**Hand-over: display model of an electric passenger aircraft**

I spent Tuesday with a three-person model shop that builds exhibition models to order. Dealers and investors of a lift-plus-cruise electric aircraft want one each, about ten a year in all, and the shop needs a design that it can repeat.

The product is an unpowered scale model on its own stand, with a span of 1,000 mm. The aircraft's outer lines come with the order and are fixed: four booms, eight four-bladed lift rotors, two three-bladed pushers, one fin and a fixed tricycle gear.

- It is shown climbing, nose 5 to 10 degrees up, in a glass case of 1,100 × 700 × 350 mm inside, or on an open plinth.
- The foot may cover 100 × 130 mm. Standing free, the model must stay upright on a slope of 10 degrees.
- On open plinths an M6 screw stands 7 to 9 mm out of the top to hold it down. It must then take 3 N from a hand anywhere on the wings or tail, without damage and without coming off.
- One person lifts the aircraft off its stand without tools and sets it down on its own wheels. Aircraft and stand together: 2.5 kg at most.
- Visitors turn all ten propellers with a finger. A caught blade must not snap, a draught must not turn them, and a propeller must be changeable at the fair with hand tools.
- The wing tips should glow red (left) and green (right) in the hall's light. There is no supply at the plinth.
- No fastener may show. The model is used indoors and wiped with a damp cloth.

It sells at about €4,000, so it may cost the shop €2,500 to make. The shop's resin printer takes 190 × 120 × 200 mm, and all filling and sanding is done by hand, so every seam costs time.

---

### What the hand, the slope and the wheels demand

I estimate the aircraft at 1.3 kg and the stand at 0.6 kg. The aircraft's centre of mass should lie 244 mm behind the nose datum, about 180 mm above the plinth.

- **Hand on a wing tip, screwed down:** 3 N × 500 mm = 1.5 N·m at the stand.
- **Slope, standing free:** the common centre of mass must stay inside the pads.
- **On its wheels:** the main wheels are at station 260, so the centre of mass must stay ahead of that. Every gram in the tail counts against it.

### Three choices that settle the layout

| Choice | Option | Result |
|---|---|---|
| Long airframe pieces | Resin, cut to fit the vat | Nine pieces are 263 to 344 mm long; each needs at least one more seam |
| | Laid up or cast in moulds | Moulds at an assumed €6,000 would add €600 to each of a year's ten, a quarter of the cost |
| | **Sintered nylon** | No moulds, no extra seams; more surface to fill and sand |
| Aircraft to stand | Screw | Needs a tool at every move |
| | Magnet | Must hold (3 N × 472 mm − 12.8 N × 28 mm) / 28 mm = 38 N when the aircraft is rocked over the cradle's edge, which a person must then pull against |
| | **Slender taper pin** | Locks when tipped, free on a straight lift |
| Propeller bearing | Ball bearings | Run so freely that a draught turns them |
| | **Brass bush with damping grease** | Slow, cheap and screwed on |

### A wing that droops past a straight rod

The outer wings fall by 2.6 degrees from the inner booms. At the outer boom the wing's middle is 7.7 mm lower, and the wing is only 9 mm thick, so a straight rod through the centre wing would break out of the top. I use three carbon rods: one of 6 × 290 mm in the centre wing, and one of 5 × 202 mm in each droop, lying beside the first for about 45 mm. At the panel joint a 5 mm rod alone sees 3 N × 354 mm / 12.27 mm³ = 87 MPa, which is little for carbon.

The wing sits on a saddle in the roof, on two dowels and two M3 screws 48 mm apart. The screws go in from inside the cabin. The driver passes through two 6.5 mm holes in the belly, which are then plugged and filled, so no hole shows.

The booms are hollow, with 1.6 mm walls and a 4 mm carbon rod. Their insert and dowel holes are drilled in one jig, which keeps the rotor axes parallel. The hole for the rod stays open under each rear nacelle; that is also where the powder runs out.

### Ten propellers on one kind of bush

An M2 screw clamps a brass bush to a heat-set insert. The hub's 3 mm bore turns on the bush's 2.94 mm outside, between a PTFE washer and the bush's flange, with 0.5 mm of end float. At 5.4 mm of bore, less its chamfer, a lift rotor's tip can rock by 0.06 / 5.4 × 78 = 0.9 mm. Neighbouring lift rotors clear each other by almost 15 mm.

There is no motor. Grease drag of about 1 mN·m is an estimate; at the blade tip that is 1 / 78 = 0.013 N, easy for a finger. The blades are nylon, which bends aside where resin would snap. A spinner, bonded outside a raised wall that keeps glue from the bearing, hides the screw.

### A small foot under a metre of wing

The stand is one nylon C: foot, leaning upright and cradle. The cradle reaches forward under the centre of mass. The upright is about 11 mm thick with a window, and bends at about 12.8 N × 75 mm / 820 mm³ = 1.2 MPa, low enough for a steady load on nylon.

The foot is 88 × 117 mm. A steel bar of 50 × 106 × 10 mm inside it adds about 0.41 kg and brings the common centre of mass down to about 130 mm. With the pads in the very corners, 36 mm out, the model tips at about 15 degrees. With nylon in the steel's place it would tip forward at about 11.

The same bar carries the M6 thread. It lies 0.3 mm above the plinth and the shell 0.8 mm, so the screw squeezes the pads and then clamps steel to the plinth.

The taper pin runs from 12 to 10 mm over 20 mm, with 0.2 mm of play in a brass sleeve, so it locks after 0.2 / 20 = 0.6 degrees of tilt. A flange under the cradle stops a rocked aircraft from drawing the pin out. It would show from below, so a 1.5 mm cap in the stand's grey is bonded to it, inside the same recess. A 5 mm dowel 28 mm behind it enters a slot and stops swivelling. The pin's tip is too thick for that slot, so the aircraft seats one way only.

### Who is made of what

| Pieces | Material | Process | What it asks of the shape |
|---|---|---|---|
| Cabin, tail cone, wings, booms, tailplane, main legs | PA12 | Sintered, painted; fitting holes drilled where position matters | Every hollow open at a joint |
| Lift rotors, pushers | PA12 | Sintered flat, reamed | Edges of 0.8 mm |
| Stand pylon | PA12 | Sintered, drilled, reamed | Pin seats open to the tools |
| Fin, nose leg, wheels, spinners, plugs, front frame, stand cap | Resin | Printed | Inside the vat; drains in the fin |
| Canopy, windows, landing light, tips | Tinted resin | Printed, clear-coated | Supports on hidden faces |
| Stand foot | Mild steel S235 | Sawn flat bar, drilled, tapped | Stock section |
| Bushes, sleeve | Brass C360 | Turned | Bored from one end |
| Stand pin | Stainless 303 | Turned | Taper and shank in one chucking |
| Gear wires | Stainless 304 | Cut, chamfered | Straight |

Bought: carbon rods, ISO 2338 dowels, screws, inserts, PTFE washers and rubber pads. With no supply there are no cables or hoses.

### Building it, and changing a propeller

1. Press the cradle down over the pin, which stands on a round anvil, narrower than its flange, inside the C. Bond the cap to the flange. Add the dowel, inserts, steel core, screws and pads.
2. Bond sleeve, front frame and tail cone to the cabin.
3. Build the wing on its rods in a jig, with its booms, and bond on the tip lenses. Screw and glue it to the saddle, and plug the belly.
4. Fit tailplane, fin and legs; fill the seams, mask the tip lenses outboard of their dowels and spray.
5. Add glazing and wheels, lower the aircraft onto its pin, and screw on the propellers.

To change a propeller, prise off its spinner and undo one M2 screw.

### Against the brief

| Target | Verdict |
|---|---|
| Span 1,000 mm, given lines | Span met: 2 × 500; the lines aren't shown to match, and must be laid over the order's data |
| Nose up 5 to 10 degrees | Met: 8 |
| Case 1,100 × 700 × 350 mm | Met: 1,000 × 597 × 313 |
| Foot 100 × 130 mm | Met: 88 × 117 |
| Slope of 10 degrees | About 15 by estimate; to be tested |
| M6 screw, 7 to 9 mm | Met: the core is 10 mm thick |
| 3 N on wings or tail | To be tested; the wing's rod is worked out above, the glued joints, the pin's lock and the M6 screw's grip against 1.5 N·m of swivelling are not, and have to be |
| Off without tools | No tool is needed, but the lift must stay straight within 0.6 degrees; to be tested with one person |
| Stands on its wheels | To be tested: 16 mm ahead of the main wheels, 16 / 161 = 10% on the nose wheel |
| 2.5 kg | First budget 1.7 kg, the pieces add up to about 1.9; to be weighed |
| Turning by finger, still in a draught, blades that survive | To be tested |
| Propeller change with hand tools | One screw, but the spinner has to be prised off its glue and bonded on again; to be tested |
| Glowing tips; damp cloth | Tinted clear resin, paint and lacquer; to be tested |
| No fastener in sight | Met on the stand, where a cap hides the pin's flange under the cradle. Open on the aircraft: the tip dowels reach 8 mm into the clear lenses, and the wing screws' heads hang just above the side windows; paint must cover the lenses' roots and the backs of windows and canopy |
| €2,500, ten a year | Not costed: quotes and hand hours still need adding up; served by having no moulds, by sintering without extra seams, and by a foot of stock bar |

**Weak spots.** Standing free, 18.9 N × 36 mm / 464 mm = 1.5 N on a wing tip lifts the far pads. No foot of this outline cures that, hence the M6 screw wherever visitors can reach. On its wheels the aircraft tips back onto its pushers' blades if tilted by about 8 degrees; that stays open. The tail is hollow already, so a nose weight must be sized before release, and the pin's place and the slope worked out again with it; the limit of 2.5 kg leaves about 0.6 kg.

design.py (build123d, millimetres) builds the pieces and their assembly, and ends with product, the parts list, where each made piece names the folder of its shop programs. Its other words: bodies: what moves as one, the first standing still; joins: how the copies of a body hold; joints: a tree, each at 0 in the pose drawn; order: each copy with the way it comes from, and how far; show: about six seconds of the product at work; yearly: how many are made in a year; spec: the ratings, loads, sizes and flows of such a product. Part 1 of 2:

FILE: design.py
"""Lift-plus-cruise aircraft: an unpowered display model on its stand, with ten propellers that turn by hand.

Airframe pieces share the aircraft's datum: x toward the left wing tip, y aft, z up. The stand's pieces stand on the floor.
"""
import math
from collections import namedtuple
from functools import cache

from build123d import *


# Attitude on the stand
CLIMB = 8
DATUM_Y, DATUM_Z = -278, 203.5
AIR = Pos(0, DATUM_Y, DATUM_Z) * Rot(-CLIMB, 0, 0)

# Fits and finish
PLAY = 0.2  # a side, between printed faces at lips, rebates, slots and saddles
GLUE = 0.1  # bond line on open faces, and on the diameter of the sleeve
PIN_PLAY = 0.2  # on the diameter of pins and plugs in machined holes
PRESS, PIN_PRESS = 0.05, 0.1  # on the diameter of the stand's dowel and of its taper pin, in their reamed holes
ROD_PLAY = 0.4  # on the diameter of rods, wires and pegs in printed channels
SPARE = 1  # room for glue at the end of a blind hole, so that the joint's faces close first
BED = 0.02  # between the cradle and the belly
LEAD = 0.3  # lead-in chamfers
DRILL_POINT = 0.3  # of its diameter
EDGE = 0.9  # thickness of trailing edges
LINE_W, LINE_DEEP = 0.6, 0.3  # panel lines
FAR, ACROSS = 700, 66  # reach of cutters: through everything, and through one side of the fuselage

# Fuselage rows: station, half width, bottom, top, widest level, fullness above and below it
FUSELAGE = (
    (4.5, 0.6, -48.6, -47.4, -48, 2, 2),
    (4.8, 2.6, -50.3, -45.4, -47.9, 2, 2),
    (6, 6, -53, -42, -47.5, 2, 2),
    (10, 11.5, -56.5, -36.5, -46.5, 2, 2.1),
    (25, 23, -61.5, -21, -43, 2.1, 2.3),
    (54, 35, -65.5, 0, -37, 2.2, 2.5),
    (102, 47, -69, 25, -29, 2.4, 2.7),
    (151, 53, -72, 41, -22, 2.6, 2.8),
    (200, 55, -72, 47.5, -15, 2.8, 2.8),
    (250, 52, -68.5, 48, -8, 2.8, 2.7),
    (300, 44, -57.5, 44, 0, 2.7, 2.5),
    (350, 33, -40, 40, 7, 2.5, 2.3),
    (400, 23, -19, 37, 14, 2.3, 2.1),
    (450, 16, -2, 35, 18, 2.2, 2),
    (500, 12, 7, 34, 21, 2.1, 2),
    (548, 8, 13, 32, 22, 2, 2),
    (563, 5, 17, 28, 22.5, 2, 2),
    (567, 2.4, 20, 25, 22.5, 2, 2),
    (567.8, 0.6, 21.9, 23.1, 22.5, 2, 2),
)
CABIN_WALL, LEDGE_WALL, SHELL_WALL = 2, 2.7, 1.6  # the cabin is thicker round its glazing
JOINT_Y, LIP = 305, 7  # the tail cone slides over the cabin's lip
LIP_ROOT, LIP_BORE = 3, 4.8  # ring ahead of the joint, and the depth of its bore under the skin
TAIL_ROOM_Y = 558  # the cone is hollow this far, which keeps the centre of mass ahead of the main wheels

# Glazing, as corners with their radii: side views (y, z) and the roof's plan (x, y)
PANE, LEDGE = 1.5, 2
BROW_Z = 8
CANOPY_SIDE = ((-5, -80, 0), (36, -80, 0), (42, -58.5, 8), (152, -58.5, 36), (191, BROW_Z, 0), (191, 70, 0), (-5, 70, 0))
SHOULDER_PLAN = ((15, 186, 12), (22, 128, 150), (28.5, 97, 7), (70, 103, 0), (70, 200, 0))  # the roof rails beside the canopy's tongue
SHOULDER_SIDE = ((97, BROW_Z, 8), (205, BROW_Z, 0), (205, 80, 0), (97, 80, 0))
DOOR_WINDOW = ((170, -37, 1.5), (240, -37, 30), (263, BROW_Z, 3), (196.5, BROW_Z, 1.5))
QUARTER_WINDOW = ((256, -19, 1.5), (287, -12, 12), (297, BROW_Z, 3), (269.5, BROW_Z, 1.5))
DOOR_LINE = 2.6  # from the window to the door's edge
NOSE_LINE = ((33, -3), (55, -29))

# Wing rows: x, z, leading edge, trailing edge, thickness, lean of the section, droop of its nose
INNER_X, OUTER_X, LENS_X = 132, 302, 450
WING_Z, ANHEDRAL = 42.5, 2.6
CHINE = 15  # the more a section's nose droops, the sharper it is; at this droop it is a wedge


def wing_z(x):
    return WING_Z - (x - INNER_X) * math.tan(math.radians(ANHEDRAL))


WING = (
    (16, 29, 112, 284, 30, 0, 15),
    (27, 30.5, 112, 286, 30, 0, 14),
    (37, 32.5, 121, 284, 27.5, 0, 12.5),
    (47, 35.5, 138, 277, 22.5, 0, 8),
    (58, 38.7, 152, 269, 17, 0, 4.5),
    (72, 41, 162, 264, 13.6, 0, 2),
    (95, 42.3, 171, 261, 12, 0, 0.5),
    (INNER_X, WING_Z, 175, 258, 11.5, 0, 0),
    (170, wing_z(170), 176, 254, 11, 0, 0),
    (OUTER_X, wing_z(OUTER_X), 176, 240, 9, 0, 0),
    (LENS_X, wing_z(LENS_X), 177, 221, 5.6, 0, 0),
)
TIP_LENS = (
    WING[-1],
    (459, 28.2, 177, 219, 5.3, 6, 0),
    (468, 30.2, 177.5, 216.5, 4.8, 20, 0),
    (477, 34.6, 178.5, 213.5, 4, 33, 0),
    (486, 42, 181, 210.5, 3, 45, 0),
    (494, 52, 186.5, 207.5, 2.1, 55, 0),
    (499.5, 62, 196, 205, 1.3, 62, 0),
)
PANEL_X = 146  # the outer wings butt on the centre wing
SADDLE_Z, SADDLE_Y, SADDLE_X = 21, (192, 290), 56  # the centre wing takes this part of the roof with it
SADDLE_PLATE, KEEL_W, KEEL_T = 2, 12, 6
ROOF_POCKET_W, ROOF_RIM, SPAR_COVER = 36, 4, 2
WING_BAY = ((140, wing_z(140), 202, 224, 7, 4.4), (280, wing_z(280), 202, 222, 5.6, 2.8))  # x, z, front, back, and its height at both
ROOT_BAY = (  # as WING_BAY; it opens into the roof's pocket
    (36, 36, 214, 248, 14, 8),
    (60, 39.2, 214, 244, 11.4, 5.4),
    (72, 41, 214, 242, 9, 3.8),
    (85, 42, 214, 240, 8.2, 3.8),
    (112, WING_Z, 214, 238, 7.6, 3.6),
)
SADDLE_DOWELS_Y, WING_SCREWS_Y, ACCESS_D = (202, 280), (222, 270), 6.5
PLUG_D, PLUG_T, PLUG_SUNK = 8.5, 3, 0.2  # closes each driver's way in the belly, under the filler
SPAR_D, SPAR_L, SPAR_Y, SPAR_Z = 6, 290, 207, 40.8
OUTER_SPAR_D, OUTER_SPAR_L, OUTER_SPAR_X, OUTER_SPAR_Y = 5, 202, 100, 197  # it ends over the outer boom
VENT_D, VENT_DEEP = 5, 10  # opens the far end of the outer spar's channel, so that a rod clears it of powder
TIP_DOWEL_D, TIP_DOWEL_L, TIP_DOWEL_DEEP, TIP_DOWEL_Y = 2, 20, 12, 190.5  # ISO 2338; carries the tip lens in a drilled hole
ROOT_DOWEL_L, ROOT_DOWEL_Y = 16, 230
PEG_D, PEG_L, PEG_Y = 2, 4, 201  # clocks the tip lens
DOWEL_D, DOWEL_L, DOWEL_DEEP = 3, 8, 3  # ISO 2338, and its depth in cabin or boom
DOWEL_HOLE, DOWEL_ROOM = DOWEL_D + PIN_PLAY, DOWEL_D + ROD_PLAY  # drilled in cabin and booms; printed in the wing, which is bonded in a jig

# Booms: x, station and level of the front rotor's seat, distance to the rear one, outward cant, stations of the saddle under the wing, length of the rod
Boom = namedtuple("Boom", "x y z base cant saddle rod")
BOOMS = {"inner": Boom(INNER_X, 103, 53, 252, 0, (171, 263), 260), "outer": Boom(OUTER_X, 101, 44.5, 229, 6, (172, 245), 236)}
# Rows as for the fuselage, about the front and the rear rotor's seat
FRONT_NACELLE = (
    (-47, 0.6, -14.6, -13.4, -14, 2, 2),
    (-46.5, 2.1, -16.3, -12, -14, 2, 2),
    (-45, 4, -18.6, -10.4, -14, 2, 2),
    (-37, 8.5, -24, -6.2, -14.5, 2, 2),
    (-23, 12.5, -28.5, -2.2, -15, 2, 2.1),
    (-8, 14.5, -30.6, -0.6, -15, 2.3, 2.2),
    (5, 14.8, -31.4, -0.6, -15, 2.8, 2.3),
    (12, 13.8, -31.7, -1.2, -15, 2.8, 2.5),
    (17, 11.2, -32, -4.6, -15, 2.5, 2.9),
    (28, 10.7, -32, -5.4, -15, 2.4, 2.9),
    (80, 10.7, -32, -4, -15, 2.4, 2.9),
    (112, 10.7, -32, -4, -15, 2.4, 2.9),
)
REAR_NACELLE = (
    (-70, 10.7, -32, -7.5, -16, 2.4, 2.9),
    (-32, 10.7, -32, -9, -16, 2.4, 2.9),
    (-19, 11.2, -32, -7.5, -16, 2.4, 2.9),
    (-12, 13.6, -31.7, -1.8, -15, 2.6, 2.5),
    (-4, 14.8, -31.4, -0.6, -15, 2.7, 2.3),
    (10, 14.5, -30.4, -0.6, -14.5, 2.4, 2.2),
    (25, 12.2, -27, -2.4, -14, 2.1, 2.1),
    (37, 8, -22, -6, -13.5, 2, 2),
    (43, 3.8, -17.3, -9.6, -13, 2, 2),
    (44.5, 2, -15.2, -11, -13, 2, 2),
    (45, 0.6, -13.6, -12.4, -13, 2, 2),
)
SEAT_D = 8
GILL, GILL_DEEP = ((15, -7, 1.5), (15, -21, 1.5), (38, -21, 1.5)), 0.7  # dummy cooling outlet on both flanks, behind each front nacelle
BLEND = ((0, 3), (9, 3), (11, 2), (13, 0.9), (15.5, 0.2), (18, -0.3))  # wing into boom: distance from the boom's middle, swelling of the wing
BOOM_SADDLE_Z, BOOM_DOWEL_IN, BOOM_RIB = -19, 12, 7
BOOM_ROD_D, BOOM_ROD_Z, POST_FOOT = 4, -26.5, -30.8

# Tail, in rows as for the wing
FIN = (
    (0, 28, 438, 544, 8, 90, 0),
    (0, 38, 458, 545, 8, 90, 0),
    (0, 48, 473, 546, 7.6, 90, 0),
    (0, 67, 485, 548, 7, 90, 0),
    (0, 145, 519, 564, 5, 90, 0),
    (0, 172, 531, 571, 4.2, 90, 0),
    (0, 183, 540, 573, 3.4, 90, 0),
    (0, 188, 552, 574, 2.2, 90, 0),
    (0, 190, 564, 574, 1.4, 90, 0),
)
FIN_ROOM = ((0, 43, 473, 524, 5.4, 90, 0), (0, 50, 478, 525, 5.2, 90, 0), (0, 67, 488, 529, 4.7, 90, 0), (0, 150, 524, 550, 2.6, 90, 0))
FIN_DRAIN_D, FIN_DRAINS_Y = 3, (506, 511.5)  # in its root, behind the tongue
RUDDER = ((529, 44, 0), (590, 44, 0), (590, 168, 0), (559, 168, 0))
TONGUE_Y, TONGUE_L, TONGUE_T, TONGUE_Z, TONGUE_TOP = 482.5, 40, 4.5, 20, 37
TAIL_Z = 19
TAILPLANE = (
    (5, TAIL_Z, 462, 540, 8.5, 0, 0),
    (18, TAIL_Z, 472, 540, 8, 0, 0),
    (40, TAIL_Z, 485, 540, 6.4, 0, 0),
    (158, TAIL_Z, 510, 538, 3.4, 0, 0),
    (175, TAIL_Z, 517, 537, 2.6, 0, 0),
    (182, TAIL_Z, 527, 536, 1.4, 0, 0),
)
TAILPLANE_BAY = ((4, TAIL_Z, 484, 502, 4.8, 4.8), (20, TAIL_Z, 487, 502, 4.6, 4.8), (42, TAIL_Z, 495, 502, 3.2, 3.6))  # as WING_BAY; open at the root
PUSHER_X, POD_END = 83, 546
POD = ((0, -66), (3.8, -62), (7, -46), (8, -24), (7.4, -8), (6.5, 0))  # radius, distance from its end
TAIL_SPAR_D, TAIL_SPAR_L, TAIL_SPAR_Y = 4, 90, 507

# Landing gear, in rows as for the wing
WHEEL_D, WHEEL_W, WHEEL_R, WHEEL_Z = 18, 6.5, 2.5, -98.2
NOSE_WHEEL_Y, MAIN_WHEEL_X, MAIN_WHEEL_Y = 99, 84, 260
LEG_EDGE = 2.4
NOSE_LEG = (
    (0, -60, 50, 126, 17, -90, 0),
    (0, -70, 62, 121, 14, -90, 0),
    (0, -77, 69, 121, 13, -90, 0),
    (0, -92, 79, 122, 12.5, -90, 0),
    (0, -97, 82, 121, 12.5, -90, 0),
    (0, -100, 83, 117, 12, -90, 0),
)
LANDING_LIGHT = ((55, -75.5, 0), (73, -75.5, 1.5), (83, -91, 1.5), (55, -91, 0))
MAIN_LEG = (
    (30, -52, 184, 268, 28, -30, 0),
    (40, -58, 198, 260, 19, -31, 0),
    (46, -61.5, 207, 258, 14, -32, 0),
    (53, -66, 213, 259, 12, -34, 0),
    (64, -73, 222, 265, 12, -40, 0),
    (75, -82, 231, 274, 13.5, -55, 0),
    (82, -91, 238, 282, 15, -76, 0),
    (MAIN_WHEEL_X, -101.5, 244, 289, 14, -90, 0),
)
WIRE_D, GEAR_WIRE_L, GEAR_BOSS_D = 2, 36, 8
NOSE_WIRE = (0, 95, -50)  # its upper end
MAIN_WIRE, MAIN_WIRE_SLOPE = (30, 230, -52), 32

# Inside the cabin
FRAME_T, FRAME_RIM, FRONT_FRAME_Y, FRONT_FRAME_W = 3, 7, 212, 84
BLOCK_END_Y, BLOCK_W, BLOCK_TOP, BLOCK_BAR = 293, 13, -47, 12  # the belly block, printed as part of the cabin

# Mount, upright over the floor: a taper pin under the aircraft's centre of mass, and a short dowel in a slot, which only stops it from swivelling
PIN_Y, PIN_Z = -34, 100.5  # the pin's shank ends just under the belly, which bears on the cradle
PIN_D, PIN_TAPER, PIN_L, PIN_ROOT = 12, 1 / 10, 20, 1  # the slender taper locks in its sleeve when the aircraft is tipped, and is free on a straight lift
PIN_FLANGE_D, PIN_FLANGE_T, PIN_SHANK_L = 18, 1.5, 7.5  # the flange is let into the cradle's underside, so that a rocked aircraft can't draw the pin out
PIN_CAP_T = 1.5  # hides the flange, inside the same recess
SLEEVE_D, SLEEVE_L, SLEEVE_BOSS_D, SLEEVE_BOSS_H = 15, 21.5, 21, 28
KEY_Y, KEY_Z, KEY_D, KEY_L, KEY_DEEP = -6, 102.7, 5, 20, 10  # ISO 2338; where it leaves the cradle, and its depth there
KEY_SLOT_W, KEY_SLOT_RUN, KEY_SLOT_DEEP = (6.4, 5.3), 3, 11.5  # widths at mouth and floor: too narrow for the taper pin's tip

# Propellers, about their seat. Blade rows: radius, chord, thickness, pitch angle (negative where it pushes)
LIFT_BLADE = ((4, 6, 3.3, 8), (9, 6, 3.3, 12), (17, 9, 2.7, 15), (29, 13, 2.1, 13), (51, 11, 1.4, 10), (71, 7.5, 1.1, 8), (78, 4.5, 1, 7))
PUSHER_BLADE = ((4, 5, 3.1, -14), (10, 5.5, 3.3, -30), (18, 9.5, 2.7, -37), (27, 12.5, 2.1, -34), (46, 10, 1.5, -28), (63, 6.5, 1.1, -23), (68, 4, 1, -22))
LIFT_BLADES, PUSHER_BLADES, BLADE_Z, BLADE_EDGE = 4, 3, 4.2, 0.8
NECK_D, NECK_TOP, HUB_D, HUB_TOP = 7, 2.3, 12.6, 6.2
SPINNER_H, SPINNER_TIP = 11, 0.7
SPIGOT_D, SPIGOT_BORE, SPIGOT_H = 8, 5.8, 3  # the spinner is bonded outside this wall, which keeps the glue from the bearing
# Each propeller turns on a fixed bush that a screw clamps to an insert; the bush's flange keeps it on
HUB_BORE, RUN, END_FLOAT = 3, 0.06, 0.5
BUSH_BORE, FLANGE_D, FLANGE_T = 2.1, 5, 0.8
BUSH_D, BUSH_L = HUB_BORE - RUN, HUB_TOP + END_FLOAT + FLANGE_T
WASHER_BORE, WASHER_D, WASHER_T = 3.2, 7, 0.5
# name, boom, side, at the rear, hand, angle at which it stands
LIFT_ROTORS = (
    ("inner front left", "inner", 1, False, 1, 42),
    ("inner rear left", "inner", 1, True, -1, 64),
    ("outer front left", "outer", 1, False, -1, 37),
    ("outer rear left", "outer", 1, True, 1, 8),
    ("inner front right", "inner", -1, False, -1, 80),
    ("inner rear right", "inner", -1, True, 1, 23),
    ("outer front right", "outer", -1, False, 1, 74),
    ("outer rear right", "outer", -1, True, -1, 6),
)
PUSHERS = (("left pusher", 1, 6), ("right pusher", -1, 9))  # name, side, angle; they turn against each other

# Stand
FOOT_Y, FOOT_HALF = (-65, 52), (44, 39)  # front and rear
FOOT_Z, FOOT_TOP, STAND_EDGE = 0.8, 13, 4
CRADLE_Y, CRADLE_TOP, CRADLE_HALF = -46, 112, 23  # the cradle reaches forward under the centre of mass
CRADLE_PLAN = ((28, CRADLE_Y, 23), (43, 60, 0))
STAND_SIDE = (
    (FOOT_Y[0], FOOT_Z, 0), (FOOT_Y[1], FOOT_Z, 0), (FOOT_Y[1], 18, 30), (36, CRADLE_TOP, 26), (CRADLE_Y - 1, CRADLE_TOP, 0),
    (CRADLE_Y - 1, 90, 5), (28, 86, 14), (43, FOOT_TOP, 13), (-61, FOOT_TOP, 8),
)
PYLON_WINDOW_W, PYLON_WINDOW_Z, PYLON_WINDOW_R = 21, (35, 70), 5
SOLE_W, SOLE_T, SOLE_Y, SOLE_Z, SOLE_PLAY = 50, 10, (-56.5, 49.5), 0.3, 0.4  # the foot's core of bright flat steel bar, let in from below; it stands proud of the shell, so that the hold-down screw clamps steel to the plinth
SOLE_TOP = SOLE_Z + SOLE_T
FOOT_SCREWS = ((-16, 43.5), (16, 43.5))
HOLD_DOWN, HOLD_DOWN_Y = 6, -20  # M6, for a screw that stands 7 to 9 out of the plinth, wherever visitors can reach the model
PAD_D, PAD_T, PAD_SEAT_D = 8, 2.2, 8.6
PADS = ((-38, -59), (38, -59), (-33.5, 46), (33.5, 46))  # in the very corners
# Screws and inserts: thread, length, clearance hole, head, its height, key; the heat-set insert's hole and length
M2, M2_L, M2_HEAD, M2_HEAD_H, M2_KEY, M2_INSERT, M2_INSERT_L = 2, 12, 3.8, 2, 1.5, 3.2, 4  # ISO 4762
M3, M3_L, M3_CLEAR, M3_HEAD, M3_HEAD_H, M3_KEY, M3_INSERT, M3_INSERT_L = 3, 12, 3.4, 5.5, 3, 2.5, 4, 6  # ISO 4762
M4, M4_L, M4_CLEAR, M4_HEAD, M4_SINK, M4_KEY, M4_INSERT, M4_INSERT_L = 4, 16, 4.5, 9, 0.2, 2.5, 5.6, 8  # ISO 10642
MELT_ROOM = 2  # under each insert, for the melt and the screw's tip

DOWN, AFT = Rot(180, 0, 0), Rot(-90, 0, 0)
BASE = (Align.CENTER, Align.CENTER, Align.MIN)
HANG = (Align.CENTER, Align.CENTER, Align.MAX)


# ---------------------------------------------------------------- lofted skins


def spaced(rows, count, crowd=0):
    """Rows at even steps (closer toward the ends, by `crowd`), on curves that pass through the given ones and never overshoot them."""
    steps = [math.dist(a[:4], b[:4]) for a, b in zip(rows, rows[1:])]
    rates = [[(v - u) / h for u, v in zip(a, b)] for a, b, h in zip(rows, rows[1:], steps)]
    slopes = [rates[0], *([2 * p * q / (p + q) if p * q > 0 else 0 for p, q in zip(a, b)] for a, b in zip(rates, rates[1:])), rates[-1]]
    out = []
    for i in range(count):
        u = i / (count - 1)
        s, k = sum(steps) * (u - crowd * math.sin(math.tau * u) / math.tau), 0
        while k < len(steps) - 1 and s > steps[k]:
            s, k = s - steps[k], k + 1
        t, h = s / steps[k], steps[k]
        ends = zip(rows[k], rows[k + 1], slopes[k], slopes[k + 1])
        out.append([a + t * t * (3 - 2 * t) * (b - a) + t * (1 - t) * h * ((1 - t) * p - t * q) for a, b, p, q in ends])
    return out


def inset(rows, wall):
    """The rows of the surface that lies a wall's thickness under a hull."""
    out = []
    for k, row in enumerate(rows):
        a, b = rows[max(k - 1, 0)], rows[min(k + 1, len(rows) - 1)]
        flare = [way * (b[i] - a[i]) / (b[0] - a[0]) for i, way in ((1, 1), (2, -1), (3, 1))]
        along = wall * math.sin(math.atan(sum(flare) / 3))
        half, bottom, top = (f * along - wall * math.hypot(1, f) for f in flare)
        out.append([row[0] + along, row[1] + half, row[2] - bottom, row[3] + top, *row[4:]])
    return [row for row in out if min(row[1], row[4] - row[2], row[3] - row[4]) > 0.4]


def hull_section(y, half, bottom, top, mid, above, below):
    """Two half superellipses that meet at the widest level."""
    edges, step = [], math.pi / 12
    for high, n in ((top - mid, above), (bottom - mid, below)):
        rays = [(math.cos(k * step), math.sin(k * step)) for k in range(13)]
        rays = [(c / (reach := (abs(c) ** n + abs(s) ** n) ** (1 / n)), s / reach) for c, s in rays]
        points = [Vector(half * c, y, mid + high * s) for c, s in rays]
        edges.append(Edge.make_spline(points, [Vector(0, 0, way * high * step) for way in (1, -1)], parameters=list(range(13)), scale=False))
    return Face(Wire(edges))


def foil_section(nose, aft, up, chord, thick, edge, droop=0):
    """A NACA four-digit section with a blunt trailing edge."""
    points = []
    for k in range(-10, 11):
        s = (1 - math.cos(k * math.pi / 10)) / 2
        t = s ** (1 + 0.8 * droop / CHINE)
        half = 5 * (thick - edge / 3) * (0.2969 * t**0.5 - 0.126 * t - 0.3516 * t**2 + 0.2843 * t**3 - 0.1036 * t**4) + edge * t / 2
        points.append(nose + aft * (chord * s) + up * (math.copysign(half, k) - droop * max(1 - 2 * s, 0) ** 2))
    run = [math.sin(k * math.pi / 24) for k in range(-10, 11)]
    return Face(Wire([Edge.make_spline(points, parameters=run), Edge.make_line(points[-1], points[0])]))


@cache
def hull(rows, wall, count):
    with BuildPart() as body:
        loft([hull_section(*row) for row in inset(spaced(rows, count, 0.7), wall)])
    return body.part


@cache
def foil(rows, count, edge=EDGE, wall=0):
    sections = []
    for x, z, front, back, thick, lean, droop in spaced(rows, count):
        up = Vector(0, 0, 1).rotate(Axis.Y, -lean)
        sections.append(foil_section(Vector(x, front + wall, z), Vector(0, 1, 0), up, back - front - 2 * wall, thick - 2 * wall, edge - 2 * wall, droop))
    with BuildPart() as body:
        loft(sections)
    return body.part


def fuselage(wall=0):
    return hull(FUSELAGE, wall, 64)


def fuselage_section(y, wall):
    rows = inset(spaced(FUSELAGE, 600), wall)
    return hull_section(y, *min(rows, key=lambda row: abs(row[0] - y))[1:])


def boom_skin(kind, wall=0):
    base = BOOMS[kind].base
    return hull(FRONT_NACELLE + tuple((base + row[0], *row[1:]) for row in REAR_NACELLE), wall, 90)


def wing_skin():
    return foil(WING, 52)


@cache
def airframe_skin():
    with BuildPart() as root:
        add(wing_skin())
        split(bisect_by=Plane.YZ.offset(PANEL_X), keep=Keep.BOTTOM)
        mirror(about=Plane.YZ)
        add(fuselage())
    return root.part


# ---------------------------------------------------------------- cutters and places


def outline(corners, grow=0, plane=Plane.YZ):
    """A polygon with rounded corners, grown or shrunk all round."""
    with BuildSketch(plane) as shape:
        Polygon(*[corner[:2] for corner in corners], align=None)
        for u, v, radius in corners:
            if radius:
                fillet(shape.vertices().sort_by_distance((u, v, 0))[0], radius)
        if grow:
            offset(amount=grow, kind=Kind.INTERSECTION)
    return shape.sketch


def both_sides(corners):
    return corners + tuple((-x, y, radius) for x, y, radius in corners[::-1])


def across(corners, grow=0):
    """A side view, drawn out through the whole width."""
    with BuildPart() as prism:
        extrude(outline(corners, grow), amount=ACROSS, both=True)
    return prism.part


def slab(y0, y1, z0=-FAR, z1=FAR, x0=-FAR, x1=FAR):
    return Solid.make_box(x1 - x0, y1 - y0, z1 - z0, Plane((x0, y0, z0)))


def socket(d, depth, clear=0.5):
    """A blind hole down from z = 0, with its lead-in."""
    r = d / 2
    with BuildPart() as hole:
        with BuildSketch(Plane.XZ):
            Polygon((0, -depth), (r, -depth), (r, -LEAD), (r + LEAD, 0), (r + LEAD, clear), (0, clear), align=None)
        revolve(axis=Axis.Z)
    return hole.part


def insert_seat():
    return socket(M2_INSERT, M2_INSERT_L + MELT_ROOM)


def bay(rows):
    """A tapering room inside a wing."""
    with BuildPart() as room:
        for x, z, front, back, first, second in rows:
            with BuildSketch(Plane.YZ.offset(x)):
                Polygon((front, z - first / 2), (back, z - second / 2), (back, z + second / 2), (front, z + first / 2), align=None)
        loft(ruled=True)
    return room.part


def panel_line(corners, grow, under):
    """A groove along a side view, down to the surface `under`."""
    with BuildPart() as groove:
        add(across(corners, grow + LINE_W / 2))
        add(across(corners, grow - LINE_W / 2), mode=Mode.SUBTRACT)
        add(under, mode=Mode.SUBTRACT)
    return groove.part


def canopy_zone(grow):
    with BuildPart() as shoulders:
        extrude(outline(both_sides(SHOULDER_PLAN), -grow, Plane.XY), amount=FAR, both=True)
        add(across(SHOULDER_SIDE, -grow), mode=Mode.INTERSECT)
    with BuildPart() as zone:
        extrude(outline(CANOPY_SIDE, grow), amount=SADDLE_X + LEDGE, both=True)
        add(shoulders.part, mode=Mode.SUBTRACT)
    return zone.part


def glazing_zones(grow):
    return [canopy_zone(grow), across(DOOR_WINDOW, grow), across(QUARTER_WINDOW, grow)]


def centre_wing_zone(grow=0):
    with BuildPart() as zone:
        add(slab(SADDLE_Y[0] - grow, SADDLE_Y[1] + grow, SADDLE_Z))
        add(slab(0, JOINT_Y, SADDLE_Z, x0=SADDLE_X - grow))
        add(slab(0, JOINT_Y, SADDLE_Z, x1=grow - SADDLE_X))
    return zone.part


def boom_place(kind, side=1):
    x, y, z, _, cant, *_ = BOOMS[kind]
    return Pos(side * x, y, z) * Rot(0, side * cant, 0)


def boom_saddle(kind):
    return [y - BOOMS[kind].y for y in BOOMS[kind].saddle]


def boom_dowels(kind):
    start, end = boom_saddle(kind)
    return [Pos(0, y, BOOM_SADDLE_Z) for y in (start + BOOM_DOWEL_IN, end - BOOM_DOWEL_IN)]


def boom_crown(kind):
    """The top of a boom where the wing runs through it; it is printed with the wing."""
    with BuildPart() as crown:
        add(boom_skin(kind))
        add(slab(*boom_saddle(kind), BOOM_SADDLE_Z), mode=Mode.INTERSECT)
    return crown.part


@cache
def boom_blend(kind):
    """Where the wing meets the left boom, it swells forward, aft and downward."""
    middle, wing, sections = BOOMS[kind].x, spaced(WING, 900), []
    for off, swell in [(-off, swell) for off, swell in BLEND[:0:-1]] + list(BLEND):
        _, z, front, back, thick, *_ = min(wing, key=lambda row: abs(row[0] - middle - off))
        sections.append((middle + off, z - 0.4 * swell - PLAY, front - swell, back + swell, thick + 0.6 * swell - 2 * PLAY, 0, 0))
    return foil(tuple(sections), 21)


def crown_dowels(kind, side=1):
    return [boom_place(kind, side) * place * DOWN for place in boom_dowels(kind)]


def spanwise(x, y, side=1):
    """A place in the outer wing's middle plane; its z points outboard."""
    return Pos(side * x, y, wing_z(x)) * Rot(0, side * (90 + ANHEDRAL), 0)


def run_to(x0, x1):
    return abs(x1 - x0) / math.cos(math.radians(ANHEDRAL))


def main_wire_place(side=1):
    x, y, z = MAIN_WIRE
    return Pos(side * x, y, z) * Rot(0, side * (90 + MAIN_WIRE_SLOPE), 0)


NOSE_WIRE_PLACE = Pos(NOSE_WIRE) * DOWN
PIN_PLACE, KEY_PLACE = Pos(0, PIN_Y, PIN_Z), Pos(0, KEY_Y, KEY_Z)
SLEEVE_PLACE, KEY_SLOT_PLACE = AIR.inverse() * PIN_PLACE * Pos(0, 0, PIN_ROOT), AIR.inverse() * KEY_PLACE
TIP_DOWEL_PLACES = [spanwise(LENS_X, TIP_DOWEL_Y, side) for side in (1, -1)]
TAIL_SPAR_PLACE = Pos(0, TAIL_SPAR_Y, TAIL_Z) * Rot(0, 90, 0)


def plug_places():
    """On the belly, under each wing screw; z points outward."""
    rows, places = spaced(FUSELAGE, 1200), []
    for y in WING_SCREWS_Y:
        ahead, here, behind = (min(rows, key=lambda row: abs(row[0] - y - way * PLUG_D / 2)) for way in (-1, 0, 1))
        slope = math.degrees(math.atan2(behind[2] - ahead[2], behind[0] - ahead[0]))
        places.append(Pos(0, y, here[2]) * Rot(slope, 0, 0) * DOWN)
    return places


def gear_channel():
    with BuildPart() as channel:
        Cylinder((WIRE_D + ROD_PLAY) / 2, GEAR_WIRE_L + SPARE, align=BASE)
    return channel.part


def wheel_well():
    with BuildPart() as well:
        with BuildSketch(Plane.YZ):
            Circle(WHEEL_D / 2 + PLAY)
            Rectangle(WHEEL_D + 2 * PLAY, WHEEL_D, align=(Align.CENTER, Align.MAX))
        extrude(amount=WHEEL_W / 2 + PLAY, both=True)
    return well.part


def mirrored(piece):
    with BuildPart() as other:
        add(piece)
        mirror(about=Plane.YZ, mode=Mode.REPLACE)
    return other.part


# ---------------------------------------------------------------- fuselage
# Pieces longer than the resin printer's vat (cabin, tail cone, wings, booms) are sintered nylon


def make_cabin():
    lip_end = JOINT_Y + LIP
    with BuildPart() as lip:
        add(fuselage(SHELL_WALL + PLAY))
        add(slab(JOINT_Y - 1, lip_end), mode=Mode.INTERSECT)
    with BuildPart() as ledges:
        add(glazing_zones(LEDGE))
        add(fuselage(LEDGE_WALL), mode=Mode.SUBTRACT)
    # The belly block: a keel for the stand's sleeve and slot, with a cross bar for the main legs' wires
    with BuildPart() as block:
        add(slab(FRONT_FRAME_Y + FRAME_T + PLAY, BLOCK_END_Y, z1=BLOCK_TOP, x0=-BLOCK_W / 2, x1=BLOCK_W / 2))
        add(slab(MAIN_WIRE[1] - BLOCK_BAR / 2, MAIN_WIRE[1] + BLOCK_BAR / 2, z1=BLOCK_TOP))
        with Locations(SLEEVE_PLACE):
            Cylinder(SLEEVE_BOSS_D / 2, 2 * SLEEVE_BOSS_H)
    with BuildPart() as key_slot:
        for z, wide in zip((-SPARE, KEY_SLOT_DEEP), KEY_SLOT_W):
            with BuildSketch(Plane.XY.offset(z)):
                SlotCenterToCenter(KEY_SLOT_RUN, wide, rotation=90)
        loft()
    with BuildPart() as room:
        add(fuselage(CABIN_WALL))
        add(ledges.part, mode=Mode.SUBTRACT)
        add(slab(JOINT_Y - LIP_ROOT, FAR), mode=Mode.SUBTRACT)
        add(slab(SADDLE_Y[0] - CABIN_WALL, SADDLE_Y[1] + CABIN_WALL, SADDLE_Z - SADDLE_PLATE), mode=Mode.SUBTRACT)
        add(slab(*SADDLE_Y, SADDLE_Z - KEEL_T, x0=-KEEL_W / 2, x1=KEEL_W / 2), mode=Mode.SUBTRACT)
        add(block.part, mode=Mode.SUBTRACT)
    with BuildPart() as rebates:
        add(glazing_zones(PLAY))
        add(fuselage(PANE + GLUE), mode=Mode.SUBTRACT)
    with BuildPart() as boss:
        with Locations(Pos(0, 0, GEAR_BOSS_D / 4) * NOSE_WIRE_PLACE):
            Cylinder(GEAR_BOSS_D / 2, GEAR_WIRE_L, align=BASE)
        add(fuselage(PANE + GLUE), mode=Mode.INTERSECT)
    with BuildPart() as cabin:
        add(airframe_skin())
        add([slab(JOINT_Y, FAR), centre_wing_zone(PLAY)], mode=Mode.SUBTRACT)
        add(lip.part)
        add(room.part, mode=Mode.SUBTRACT)
        # Openings for the glazing, each with a ledge
        add(rebates.part, mode=Mode.SUBTRACT)
        add(glazing_zones(-LEDGE), mode=Mode.SUBTRACT)
        add(panel_line(DOOR_WINDOW, DOOR_LINE, fuselage(LINE_DEEP)), mode=Mode.SUBTRACT)
        # The lip's bore and the frame's slot
        extrude(fuselage_section(lip_end, LIP_BORE), amount=LIP + LIP_ROOT + 1, dir=(0, -1, 0), mode=Mode.SUBTRACT)
        with Locations((0, FRONT_FRAME_Y + FRAME_T / 2, SADDLE_Z)):
            Box(FRONT_FRAME_W + 2 * PLAY, FRAME_T + 2 * PLAY, 2 * KEEL_T + 1, mode=Mode.SUBTRACT)
        # Wing screws and dowels; the driver comes up through two holes in the belly, which are then plugged
        with Locations(*[(0, y, SADDLE_Z) for y in SADDLE_DOWELS_Y]):
            add(socket(DOWEL_HOLE, DOWEL_DEEP), mode=Mode.SUBTRACT)
        with Locations(*[(0, y, 0) for y in WING_SCREWS_Y]):
            Cylinder(M3_CLEAR / 2, SADDLE_Z + 1, align=BASE, mode=Mode.SUBTRACT)
            Cylinder(ACCESS_D / 2, FAR, align=HANG, mode=Mode.SUBTRACT)
        with Locations(*plug_places()):
            add(socket(PLUG_D + PIN_PLAY, PLUG_T + PLUG_SUNK), mode=Mode.SUBTRACT)
        # The sleeve's seat, where it stops on the drill's cone, the dowel's slot, and the gear wires' channels
        with Locations(SLEEVE_PLACE * DOWN):
            add(socket(SLEEVE_D + GLUE, SLEEVE_L, 2 * SPARE), mode=Mode.SUBTRACT)
        with Locations(SLEEVE_PLACE * Pos(0, 0, SLEEVE_L)):
            Cone((SLEEVE_D + GLUE) / 2, 0, DRILL_POINT * (SLEEVE_D + GLUE), align=BASE, mode=Mode.SUBTRACT)
        with Locations(KEY_SLOT_PLACE):
            add(key_slot.part, mode=Mode.SUBTRACT)
        add(boss.part)
        with Locations(NOSE_WIRE_PLACE, main_wire_place(1), main_wire_place(-1)):
            add(gear_channel(), mode=Mode.SUBTRACT)
    return cabin.part


def make_tail_cone():
    """A shell that its lip alone carries, with a boss for the fin's tongue and a tube for the tail spar."""
    with BuildPart() as room:
        add(fuselage(SHELL_WALL))
        add(slab(TAIL_ROOM_Y, FAR), mode=Mode.SUBTRACT)
        with BuildSketch(Plane.XY.offset(TONGUE_Z - SPARE - SHELL_WALL)):
            with Locations((0, TONGUE_Y)):
                SlotOverall(TONGUE_L + 2 * (PLAY + SHELL_WALL), TONGUE_T + 2 * (PLAY + SHELL_WALL), rotation=90)
        extrude(amount=TONGUE_TOP, mode=Mode.SUBTRACT)
        with Locations(TAIL_SPAR_PLACE):
            Cylinder(TAIL_SPAR_D / 2 + CABIN_WALL, TAIL_SPAR_L, mode=Mode.SUBTRACT)
    with BuildPart() as cone:
        add(fuselage())
        add(slab(0, JOINT_Y), mode=Mode.SUBTRACT)
        add(room.part, mode=Mode.SUBTRACT)
        with BuildSketch(Plane.XY.offset(TONGUE_Z - SPARE)):
            with Locations((0, TONGUE_Y)):
                SlotOverall(TONGUE_L + 2 * PLAY, TONGUE_T + 2 * PLAY, rotation=90)
        extrude(amount=TONGUE_TOP, mode=Mode.SUBTRACT)
        with Locations(TAIL_SPAR_PLACE):
            Cylinder((TAIL_SPAR_D + PIN_PLAY) / 2, TAIL_SPAR_L, mode=Mode.SUBTRACT)
    return cone.part


def make_canopy():
    with BuildPart() as seam:
        with BuildSketch(Plane.YZ):
            with BuildLine():
                Line(*NOSE_LINE)
            trace(line_width=LINE_W)
        extrude(amount=SADDLE_X, both=True)
        add(fuselage(LINE_DEEP), mode=Mode.SUBTRACT)
    with BuildPart() as canopy:
        add(fuselage())
        add(canopy_zone(0), mode=Mode.INTERSECT)
        add(fuselage(PANE), mode=Mode.SUBTRACT)
        add(seam.part, mode=Mode.SUBTRACT)
    return canopy.part


@cache
def pane(corners):
    with BuildPart() as glass:
        extrude(outline(corners), amount=ACROSS, dir=(1, 0, 0))
        add(fuselage(), mode=Mode.INTERSECT)
        add(fuselage(PANE), mode=Mode.SUBTRACT)
    return glass.part


def make_door_window_left():
    return pane(DOOR_WINDOW)


def make_door_window_right():
    return mirrored(pane(DOOR_WINDOW))


def make_quarter_window_left():
    return pane(QUARTER_WINDOW)


def make_quarter_window_right():
    return mirrored(pane(QUARTER_WINDOW))


def make_front_frame():
    """Drops through the saddle onto the floor, and carries the wing's weight down to the belly block."""
    with BuildPart() as frame:
        add(slab(FRONT_FRAME_Y, FRONT_FRAME_Y + FRAME_T, z1=SADDLE_Z - PLAY, x0=-FRONT_FRAME_W / 2, x1=FRONT_FRAME_W / 2))
        add(fuselage(CABIN_WALL + GLUE), mode=Mode.INTERSECT)
        with BuildSketch(Plane.XZ.offset(-FRONT_FRAME_Y)):
            with Locations((0, BLOCK_TOP)):
                RectangleRounded(FRONT_FRAME_W - 2 * FRAME_RIM, SADDLE_Z - KEEL_T - FRAME_RIM - BLOCK_TOP, FRAME_RIM, align=(Align.CENTER, Align.MIN))
        extrude(amount=-FRAME_T, mode=Mode.SUBTRACT)
    return frame.part


def make_belly_plug():
    """Its outer face is z = 0."""
    with BuildPart() as plug:
        Cylinder(PLUG_D / 2, PLUG_T, align=HANG)
        chamfer(plug.faces().sort_by(Axis.Z)[0].edges(), LEAD)
    return plug.part


# ---------------------------------------------------------------- wing and booms


def make_centre_wing():
    with BuildPart() as pockets:
        with BuildSketch(Plane.XY.offset(SADDLE_Z)):
            with Locations((0, sum(SADDLE_Y) / 2)):
                with GridLocations(KEEL_W + ROOF_POCKET_W, 0, 2, 1):
                    RectangleRounded(ROOF_POCKET_W, SADDLE_Y[1] - SADDLE_Y[0] - 2 * ROOF_RIM, ROOF_RIM)
        extrude(amount=WING_Z)
        add(fuselage(LEDGE_WALL), mode=Mode.INTERSECT)
        add(slab(0, SPAR_Y + SPAR_D / 2 + SPAR_COVER, SPAR_Z - SPAR_D / 2 - SPAR_COVER), mode=Mode.SUBTRACT)
        add([bay(ROOT_BAY), mirrored(bay(ROOT_BAY))])
    with BuildPart() as blends:
        add(boom_blend("inner"))
        split(bisect_by=Plane.YZ.offset(PANEL_X), keep=Keep.BOTTOM)
        mirror(about=Plane.YZ)
    with BuildPart() as wing:
        add(airframe_skin())
        add(centre_wing_zone(), mode=Mode.INTERSECT)
        with Locations(boom_place("inner", 1), boom_place("inner", -1)):
            add(boom_crown("inner"))
        add(blends.part)
        add(pockets.part, mode=Mode.SUBTRACT)
        with Locations(*[Pos(0, y, SADDLE_Z) * DOWN for y in SADDLE_DOWELS_Y], *crown_dowels("inner", 1), *crown_dowels("inner", -1)):
            add(socket(DOWEL_ROOM, DOWEL_L - DOWEL_DEEP + SPARE), mode=Mode.SUBTRACT)
        with Locations(*[Pos(0, y, SADDLE_Z) * DOWN for y in WING_SCREWS_Y]):
            add(socket(M3_INSERT, M3_INSERT_L + MELT_ROOM), mode=Mode.SUBTRACT)
        # Channels: the main spar runs level, the outer spars follow the droop of the outer wings
        with Locations(*[Pos(side * PANEL_X, SPAR_Y, SPAR_Z) * Rot(0, side * 90, 0) for side in (1, -1)]):
            add(socket(SPAR_D + ROD_PLAY, PANEL_X + 1), mode=Mode.SUBTRACT)
        with Locations(*[spanwise(PANEL_X, OUTER_SPAR_Y, side) for side in (1, -1)]):
            add(socket(OUTER_SPAR_D + ROD_PLAY, run_to(OUTER_SPAR_X, PANEL_X)), mode=Mode.SUBTRACT)
        with Locations(*[spanwise(PANEL_X, ROOT_DOWEL_Y, side) for side in (1, -1)]):
            add(socket(DOWEL_ROOM, ROOT_DOWEL_L / 2), mode=Mode.SUBTRACT)
    return wing.part


@cache
def make_outer_wing_left():
    with BuildPart() as wing:
        add(wing_skin())
        add([boom_blend(kind) for kind in BOOMS])
        split(bisect_by=Plane.YZ.offset(PANEL_X))
        with Locations(boom_place("outer")):
            add(boom_crown("outer"))
        add(bay(WING_BAY), mode=Mode.SUBTRACT)
        with Locations(spanwise(PANEL_X, OUTER_SPAR_Y) * DOWN):
            add(socket(OUTER_SPAR_D + ROD_PLAY, OUTER_SPAR_L + SPARE - run_to(OUTER_SPAR_X, PANEL_X)), mode=Mode.SUBTRACT)
        with Locations(spanwise(PANEL_X, ROOT_DOWEL_Y) * DOWN):
            add(socket(DOWEL_ROOM, ROOT_DOWEL_L / 2 + SPARE), mode=Mode.SUBTRACT)
        with Locations(TIP_DOWEL_PLACES[0]):
            add(socket(TIP_DOWEL_D + PIN_PLAY, TIP_DOWEL_DEEP + SPARE), mode=Mode.SUBTRACT)
        with Locations(spanwise(LENS_X, PEG_Y)):
            add(socket(PEG_D + ROD_PLAY, PEG_L + SPARE), mode=Mode.SUBTRACT)
        with Locations(*crown_dowels("outer")):
            add(socket(DOWEL_ROOM, DOWEL_L - DOWEL_DEEP + SPARE), mode=Mode.SUBTRACT)
        with Locations(boom_place("outer") * Pos(0, OUTER_SPAR_Y - BOOMS["outer"].y, BOOM_SADDLE_Z) * DOWN):
            add(socket(VENT_D, VENT_DEEP), mode=Mode.SUBTRACT)
    return wing.part


def make_outer_wing_right():
    return mirrored(make_outer_wing_left())


@cache
def make_tip_lens_left():
    """The upswept tip, in clear resin that is tinted like a navigation light."""
    with BuildPart() as lens:
        add(foil(TIP_LENS, 16))
        with Locations(spanwise(LENS_X, PEG_Y)):
            Cylinder(PEG_D / 2, 2 * PEG_L)
        chamfer(lens.faces().sort_by(Axis.X)[0].edges(), LEAD)
        with Locations(TIP_DOWEL_PLACES[0] * DOWN):
            add(socket(TIP_DOWEL_D + ROD_PLAY, TIP_DOWEL_L - TIP_DOWEL_DEEP + SPARE), mode=Mode.SUBTRACT)
    return lens.part


def make_tip_lens_right():
    return mirrored(make_tip_lens_left())


def boom_rod_place(kind):
    return Pos(0, (BOOMS[kind].base - BOOMS[kind].rod) / 2, BOOM_ROD_Z) * AFT


def boom(kind):
    """A hollow boom with a dummy motor nacelle at each end; its origin is the front rotor's seat."""
    seats = [(0, 0, 0), (0, BOOMS[kind].base, 0)]
    start, end = boom_saddle(kind)
    with BuildPart() as room:
        add(boom_skin(kind, SHELL_WALL))
        add([slab(place.position.Y - BOOM_RIB / 2, place.position.Y + BOOM_RIB / 2) for place in boom_dowels(kind)], mode=Mode.SUBTRACT)
    with BuildPart() as gills:
        add(across(GILL))
        add(boom_skin(kind, GILL_DEEP), mode=Mode.SUBTRACT)
    with BuildPart() as shell:
        add(boom_skin(kind))
        add(gills.part, mode=Mode.SUBTRACT)
        add(room.part, mode=Mode.SUBTRACT)
        add(slab(start - PLAY, end + PLAY, BOOM_SADDLE_Z), mode=Mode.SUBTRACT)
        with Locations(*seats):
            Cylinder(SEAT_D / 2, -POST_FOOT, align=HANG)
            add(insert_seat(), mode=Mode.SUBTRACT)
        with Locations(*boom_dowels(kind)):
            add(socket(DOWEL_HOLE, DOWEL_DEEP), mode=Mode.SUBTRACT)
        # The rod goes in under the rear nacelle, where the powder also runs out; the hole stays open
        with Locations(boom_rod_place(kind)):
            Cylinder((BOOM_ROD_D + ROD_PLAY) / 2, FAR, align=BASE, mode=Mode.SUBTRACT)
    return shell.part


def make_inner_boom():
    return boom("inner")


def make_outer_boom():
    return boom("outer")


# ---------------------------------------------------------------- tail and landing gear


def make_fin():
    with BuildPart() as fin:
        add(foil(FIN, 32))
        add(fuselage(-GLUE), mode=Mode.SUBTRACT)
        with BuildSketch(Plane.XY.offset(TONGUE_Z)):
            with Locations((0, TONGUE_Y)):
                SlotOverall(TONGUE_L, TONGUE_T, rotation=90)
        extrude(amount=TONGUE_TOP - TONGUE_Z)
        chamfer(fin.faces().sort_by(Axis.Z)[0].edges(), LEAD)
        add(panel_line(RUDDER, 0, foil(FIN[:-2], 32, EDGE, LINE_DEEP / 2)), mode=Mode.SUBTRACT)
        add(foil(FIN_ROOM, 16), mode=Mode.SUBTRACT)
        with Locations(*[(0, y, FIN_ROOM[1][1]) for y in FIN_DRAINS_Y]):
            Cylinder(FIN_DRAIN_D / 2, TONGUE_TOP, align=HANG, mode=Mode.SUBTRACT)
    return fin.part


def pod_place(side=1):
    return Pos(side * PUSHER_X, POD_END, TAIL_Z) * AFT


@cache
def make_tailplane_left():
    with BuildPart() as pod:
        with BuildSketch(Plane.XZ):
            with BuildLine():
                Spline(*POD, tangents=((1, 0), (-0.15, 1)))
                Polyline(POD[-1], (0, 0), POD[0])
            make_face()
        revolve(axis=Axis.Z)
    with BuildPart() as tailplane:
        add(foil(TAILPLANE, 30))
        add(fuselage(-GLUE), mode=Mode.SUBTRACT)
        add(bay(TAILPLANE_BAY), mode=Mode.SUBTRACT)
        with Locations(pod_place() * Rot(0, 0, 90)):
            add(pod.part)
            add(insert_seat(), mode=Mode.SUBTRACT)
        with Locations(TAIL_SPAR_PLACE):
            Cylinder((TAIL_SPAR_D + PIN_PLAY) / 2, TAIL_SPAR_L + 2 * SPARE, mode=Mode.SUBTRACT)
    return tailplane.part


def make_tailplane_right():
    return mirrored(make_tailplane_left())


def make_nose_leg():
    with BuildPart() as leg:
        add(foil(NOSE_LEG, 16, LEG_EDGE))
        add(fuselage(-GLUE), mode=Mode.SUBTRACT)
        add(across(LANDING_LIGHT, PLAY), mode=Mode.SUBTRACT)
        with Locations((0, NOSE_WHEEL_Y, WHEEL_Z)):
            add(wheel_well(), mode=Mode.SUBTRACT)
        with Locations(NOSE_WIRE_PLACE):
            add(gear_channel(), mode=Mode.SUBTRACT)
    return leg.part


def make_landing_light():
    with BuildPart() as lens:
        add(foil(NOSE_LEG, 16, LEG_EDGE))
        add(across(LANDING_LIGHT), mode=Mode.INTERSECT)
    return lens.part


@cache
def make_main_leg_left():
    with BuildPart() as leg:
        add(foil(MAIN_LEG, 18, LEG_EDGE))
        add(fuselage(-GLUE), mode=Mode.SUBTRACT)
        with Locations((MAIN_WHEEL_X, MAIN_WHEEL_Y, WHEEL_Z)):
            add(wheel_well(), mode=Mode.SUBTRACT)
        with Locations(main_wire_place()):
            add(gear_channel(), mode=Mode.SUBTRACT)
    return leg.part


def make_main_leg_right():
    return mirrored(make_main_leg_left())


def make_wheel():
    with BuildPart() as wheel:
        Cylinder(WHEEL_D / 2, WHEEL_W)
        fillet(wheel.edges().filter_by(GeomType.CIRCLE), WHEEL_R)
    return wheel.part


# ---------------------------------------------------------------- propellers


def propeller(rows, blades, hand):
    """Hand 1 turns anticlockwise, seen from the spinner; the origin is its seat on the airframe."""
    sections = []
    for radius, chord, thick, pitch in spaced(rows, 18):
        aft = Vector(0, -hand, 0).rotate(Axis.X, hand * pitch)
        up = Vector(0, 0, 1).rotate(Axis.X, hand * pitch)
        sections.append(foil_section(Vector(radius, 0, BLADE_Z) - aft * (0.45 * chord), aft, up, chord, thick, BLADE_EDGE))
    with BuildPart() as blade:
        loft(sections)
    with BuildPart() as rotor:
        with BuildSketch(Plane.XZ):
            Polygon((0, WASHER_T), (NECK_D / 2, WASHER_T), (NECK_D / 2, NECK_TOP), (HUB_D / 2, NECK_TOP), (HUB_D / 2, HUB_TOP), (SPIGOT_D / 2, HUB_TOP),
                    (SPIGOT_D / 2, HUB_TOP + SPIGOT_H - LEAD), (SPIGOT_D / 2 - LEAD, HUB_TOP + SPIGOT_H), (0, HUB_TOP + SPIGOT_H), align=None)
        revolve(axis=Axis.Z)
        with PolarLocations(0, blades):
            add(blade.part)
        with Locations(Pos(0, 0, WASHER_T) * DOWN):
            add(socket(HUB_BORE, HUB_TOP + SPIGOT_H), mode=Mode.SUBTRACT)
        with Locations((0, 0, HUB_TOP + SPIGOT_H)):
            add(socket(SPIGOT_BORE, SPIGOT_H), mode=Mode.SUBTRACT)
    return rotor.part


def make_lift_rotor_ccw():
    return propeller(LIFT_BLADE, LIFT_BLADES, 1)


def make_lift_rotor_cw():
    return propeller(LIFT_BLADE, LIFT_BLADES, -1)


def make_pusher_left():
    return propeller(PUSHER_BLADE, PUSHER_BLADES, -1)


def make_pusher_right():
    return propeller(PUSHER_BLADE, PUSHER_BLADES, 1)


def make_spinner():
    with BuildPart() as spinner:
        with BuildSketch(Plane.XZ):
            with BuildLine():
                flank = TangentArc((HUB_D / 2, 0), (SPINNER_TIP, SPINNER_H - SPINNER_TIP / 2), tangent=(-0.15, 1))
                TangentArc((0, SPINNER_H), flank @ 1, tangent=(1, 0))
                Polyline((0, SPINNER_H), (0, 0), flank @ 0)
            make_face()
        revolve(axis=Axis.Z)
        with Locations(DOWN):
            add(socket(SPIGOT_D + ROD_PLAY, SPIGOT_H + SPARE), mode=Mode.SUBTRACT)
    return spinner.part


def make_bush():
    """The flange's face is z = 0."""
    with BuildPart() as bush:
        Cylinder(FLANGE_D / 2, FLANGE_T, align=HANG)
        Cylinder(BUSH_D / 2, BUSH_L, align=HANG)
        chamfer(bush.faces().sort_by(Axis.Z)[0].edges(), GLUE)
        add(socket(BUSH_BORE, BUSH_L), mode=Mode.SUBTRACT)
    return bush.part

# ---------------------------------------------------------------- stand


def make_stand_foot():
    """The steel core of the foot, which weights the stand."""
    with BuildPart() as foot:
        add(slab(*SOLE_Y, SOLE_Z, SOLE_TOP, -SOLE_W / 2, SOLE_W / 2))
        with Locations(*[Pos(x, y, SOLE_Z) * DOWN for x, y in FOOT_SCREWS]):
            CounterSinkHole(M4_CLEAR / 2, M4_HEAD / 2 + M4_SINK, counter_sink_angle=90)
        with Locations(Pos(0, HOLD_DOWN_Y, SOLE_Z) * DOWN):
            CounterSinkHole(HOLD_DOWN / 2, HOLD_DOWN / 2 + LEAD, counter_sink_angle=90)
    return foot.part


def make_stand_pylon():
    """One C without a seam: the foot's shell, a leaning upright with a window, and a cradle under the belly."""
    front, rear = (Vector(half, y, FOOT_Z) for half, y in zip(FOOT_HALF, FOOT_Y))
    cheek = Plane(front, z_dir=(rear - front).cross(Vector(CRADLE_HALF, FOOT_Y[1], CRADLE_TOP) - front))
    with BuildPart() as corners:
        add(slab(-FAR, 0, PYLON_WINDOW_Z[1]))
        extrude(outline(both_sides(CRADLE_PLAN), plane=Plane.XY), amount=FAR, both=True, mode=Mode.SUBTRACT)
    with BuildPart() as pylon:
        extrude(outline(STAND_SIDE), amount=ACROSS, dir=(1, 0, 0))
        split(bisect_by=cheek, keep=Keep.BOTTOM)
        fillet([e for e in pylon.faces().filter_by(cheek)[0].edges() if e.center().Z > FOOT_Z + GLUE], STAND_EDGE)
        mirror(about=Plane.YZ)
        with BuildSketch(Plane.XZ):
            with Locations((0, PYLON_WINDOW_Z[0])):
                RectangleRounded(PYLON_WINDOW_W, PYLON_WINDOW_Z[1] - PYLON_WINDOW_Z[0], PYLON_WINDOW_R, align=(Align.CENTER, Align.MIN))
        extrude(amount=-FAR, mode=Mode.SUBTRACT)
        add(corners.part, mode=Mode.SUBTRACT)
        with Locations(AIR):
            add(fuselage(-BED), mode=Mode.SUBTRACT)
        # Seats of the taper pin and the dowel
        with Locations(PIN_PLACE * Pos(0, 0, -PIN_SHANK_L) * DOWN):
            Cylinder(PIN_FLANGE_D / 2 + PLAY, PIN_L, align=BASE, mode=Mode.SUBTRACT)
            add(socket(PIN_D, PIN_L), mode=Mode.SUBTRACT)
        with Locations(KEY_PLACE):
            add(socket(KEY_D - PRESS, KEY_DEEP, SPARE), mode=Mode.SUBTRACT)
        # Underneath: the steel core's pocket, the inserts' holes and the pads' seats
        with BuildSketch(Plane.XY.offset(FOOT_Z)):
            with Locations((0, sum(SOLE_Y) / 2)):
                Rectangle(SOLE_W + 2 * SOLE_PLAY, SOLE_Y[1] - SOLE_Y[0] + 2 * SOLE_PLAY)
        extrude(amount=SOLE_TOP - FOOT_Z, mode=Mode.SUBTRACT)
        with Locations(*[Pos(x, y, SOLE_TOP) * DOWN for x, y in FOOT_SCREWS]):
            add(socket(M4_INSERT, M4_INSERT_L + MELT_ROOM), mode=Mode.SUBTRACT)
        with Locations(*[(x, y, 0) for x, y in PADS]):
            Cylinder(PAD_SEAT_D / 2, PAD_T, align=BASE, mode=Mode.SUBTRACT)
    return pylon.part


def make_stand_pin():
    """Pressed up through the cradle as far as its flange. The taper leads it in, and runs out into the shank, whose top is z = 0."""
    tip, shank, under = (PIN_D - PIN_TAPER * PIN_L) / 2, (PIN_D + PIN_PRESS) / 2, PIN_SHANK_L + PIN_FLANGE_T
    with BuildPart() as taper:
        with BuildSketch(Plane.XZ):
            Polygon((0, -under), (PIN_FLANGE_D / 2, -under), (PIN_FLANGE_D / 2, -PIN_SHANK_L), (shank, -PIN_SHANK_L), (shank, 0),
                    (tip, PIN_ROOT + PIN_L), (0, PIN_ROOT + PIN_L), align=None)
        revolve(axis=Axis.Z)
        ends = taper.faces().sort_by(Axis.Z)
        chamfer(ends[0].edges() + ends[-1].edges(), LEAD)
    return taper.part


def make_stand_cap():
    """Bonded to the underside of the pin's flange, which it hides; its upper face is z = 0."""
    with BuildPart() as cap:
        Cylinder(PIN_FLANGE_D / 2, PIN_CAP_T, align=HANG)
        chamfer(cap.faces().sort_by(Axis.Z)[-1].edges(), LEAD)
    return cap.part


def make_sleeve():
    """The mouth is z = 0; the bore has the pin's taper."""
    mouth = PIN_D + PIN_PLAY
    with BuildPart() as sleeve:
        Cylinder(SLEEVE_D / 2, SLEEVE_L, align=BASE)
        chamfer(sleeve.faces().sort_by(Axis.Z)[-1].edges(), LEAD)
        Cone(mouth / 2, (mouth - PIN_TAPER * SLEEVE_L) / 2, SLEEVE_L, align=BASE, mode=Mode.SUBTRACT)
        chamfer(sleeve.faces().sort_by(Axis.Z)[0].inner_wires()[0].edges(), LEAD)
    return sleeve.part


# ---------------------------------------------------------------- wires, rods and standard parts


def pin(d, length, lead):
    with BuildPart() as rod:
        Cylinder(d / 2, length, align=BASE)
        chamfer(rod.edges().filter_by(GeomType.CIRCLE), lead)
    return rod.part


def dowel(d, length):
    """ISO 2338."""
    return pin(d, length, d / 10)


def make_gear_wire():
    return pin(WIRE_D, GEAR_WIRE_L, LEAD)


def ring(d, bore, length, align=BASE):
    with BuildPart() as tube:
        Cylinder(d / 2, length, align=align)
        Cylinder(bore / 2, length, align=align, mode=Mode.SUBTRACT)
    return tube.part


def cap_screw(d, length, head, high, key):
    """ISO 4762."""
    with BuildPart() as screw:
        Cylinder(head / 2, high, align=BASE)
        Cylinder(d / 2, length, align=HANG)
        with BuildSketch(Plane.XY.offset(high)):
            RegularPolygon(key / 2, 6, major_radius=False)
        extrude(amount=-d / 2, mode=Mode.SUBTRACT)
    return screw.part


def make_wing_screw():
    return cap_screw(M3, M3_L, M3_HEAD, M3_HEAD_H, M3_KEY)


def make_rotor_screw():
    return cap_screw(M2, M2_L, M2_HEAD, M2_HEAD_H, M2_KEY)


def make_stand_screw():
    with BuildPart() as screw:
        Cone(M4 / 2, M4_HEAD / 2, (M4_HEAD - M4) / 2, align=HANG)
        Cylinder(M4 / 2, M4_L, align=HANG)
        with BuildSketch():
            RegularPolygon(M4_KEY / 2, 6, major_radius=False)
        extrude(amount=-M4 / 2, mode=Mode.SUBTRACT)
    return screw.part


def make_pad():
    with BuildPart() as pad:
        Cone(0.42 * PAD_D, PAD_D / 2, PAD_T, align=HANG)
    return pad.part


# ---------------------------------------------------------------- assembly

SIDES = (1, -1)
BOOM_LIST = [(kind, side) for kind in BOOMS for side in SIDES]
LIFT_SEATS = [AIR * boom_place(kind, side) * Pos(0, rear * BOOMS[kind].base, 0) for _, kind, side, rear, _, _ in LIFT_ROTORS]
PUSHER_SEATS = [AIR * pod_place(side) for _, side, _ in PUSHERS]
SEATS = LIFT_SEATS + PUSHER_SEATS
HUBS = [seat * Rot(0, 0, row[-1]) for seat, row in zip(SEATS, LIFT_ROTORS + PUSHERS)]

if __name__ == "__main__":
    inner_boom, outer_boom, rotor_ccw, rotor_cw = make_inner_boom(), make_outer_boom(), make_lift_rotor_ccw(), make_lift_rotor_cw()
    spinner, bush, wheel, plug, pad = make_spinner(), make_bush(), make_wheel(), make_belly_plug(), make_pad()
    gear_wire, wing_screw, rotor_screw, stand_screw = make_gear_wire(), make_wing_screw(), make_rotor_screw(), make_stand_screw()
    outer_spar = pin(OUTER_SPAR_D, OUTER_SPAR_L, LEAD)
    inner_rod, outer_rod = (pin(BOOM_ROD_D, BOOMS[kind].rod, LEAD) for kind in BOOMS)
    short_dowel, root_dowel, tip_dowel = dowel(DOWEL_D, DOWEL_L), dowel(DOWEL_D, ROOT_DOWEL_L), dowel(TIP_DOWEL_D, TIP_DOWEL_L)
    washer, rotor_insert = ring(WASHER_D, WASHER_BORE, WASHER_T), ring(M2_INSERT, M2, M2_INSERT_L, HANG)
    wing_insert, stand_insert = ring(M3_INSERT, M3, M3_INSERT_L, HANG), ring(M4_INSERT, M4, M4_INSERT_L, HANG)
    dowel_places = [boom_place(kind, side) * place for kind, side in BOOM_LIST for place in boom_dowels(kind)] + [Pos(0, y, SADDLE_Z) for y in SADDLE_DOWELS_Y]
    wheel_places = [(0, NOSE_WHEEL_Y, WHEEL_Z)] + [(side * MAIN_WHEEL_X, MAIN_WHEEL_Y, WHEEL_Z) for side in SIDES]

    assembly = Compound(children=[
        Location() * make_stand_foot(),  # Stand foot-1
        Location() * make_stand_pylon(),  # Stand pylon-1
        *[Pos(x, y, SOLE_TOP) * DOWN * stand_insert for x, y in FOOT_SCREWS],  # Stand insert
        *[Pos(x, y, SOLE_Z + M4_SINK) * DOWN * stand_screw for x, y in FOOT_SCREWS],  # Stand screw
        *[Pos(x, y, PAD_T) * pad for x, y in PADS],  # Pad
        PIN_PLACE * make_stand_pin(),  # Stand pin-1
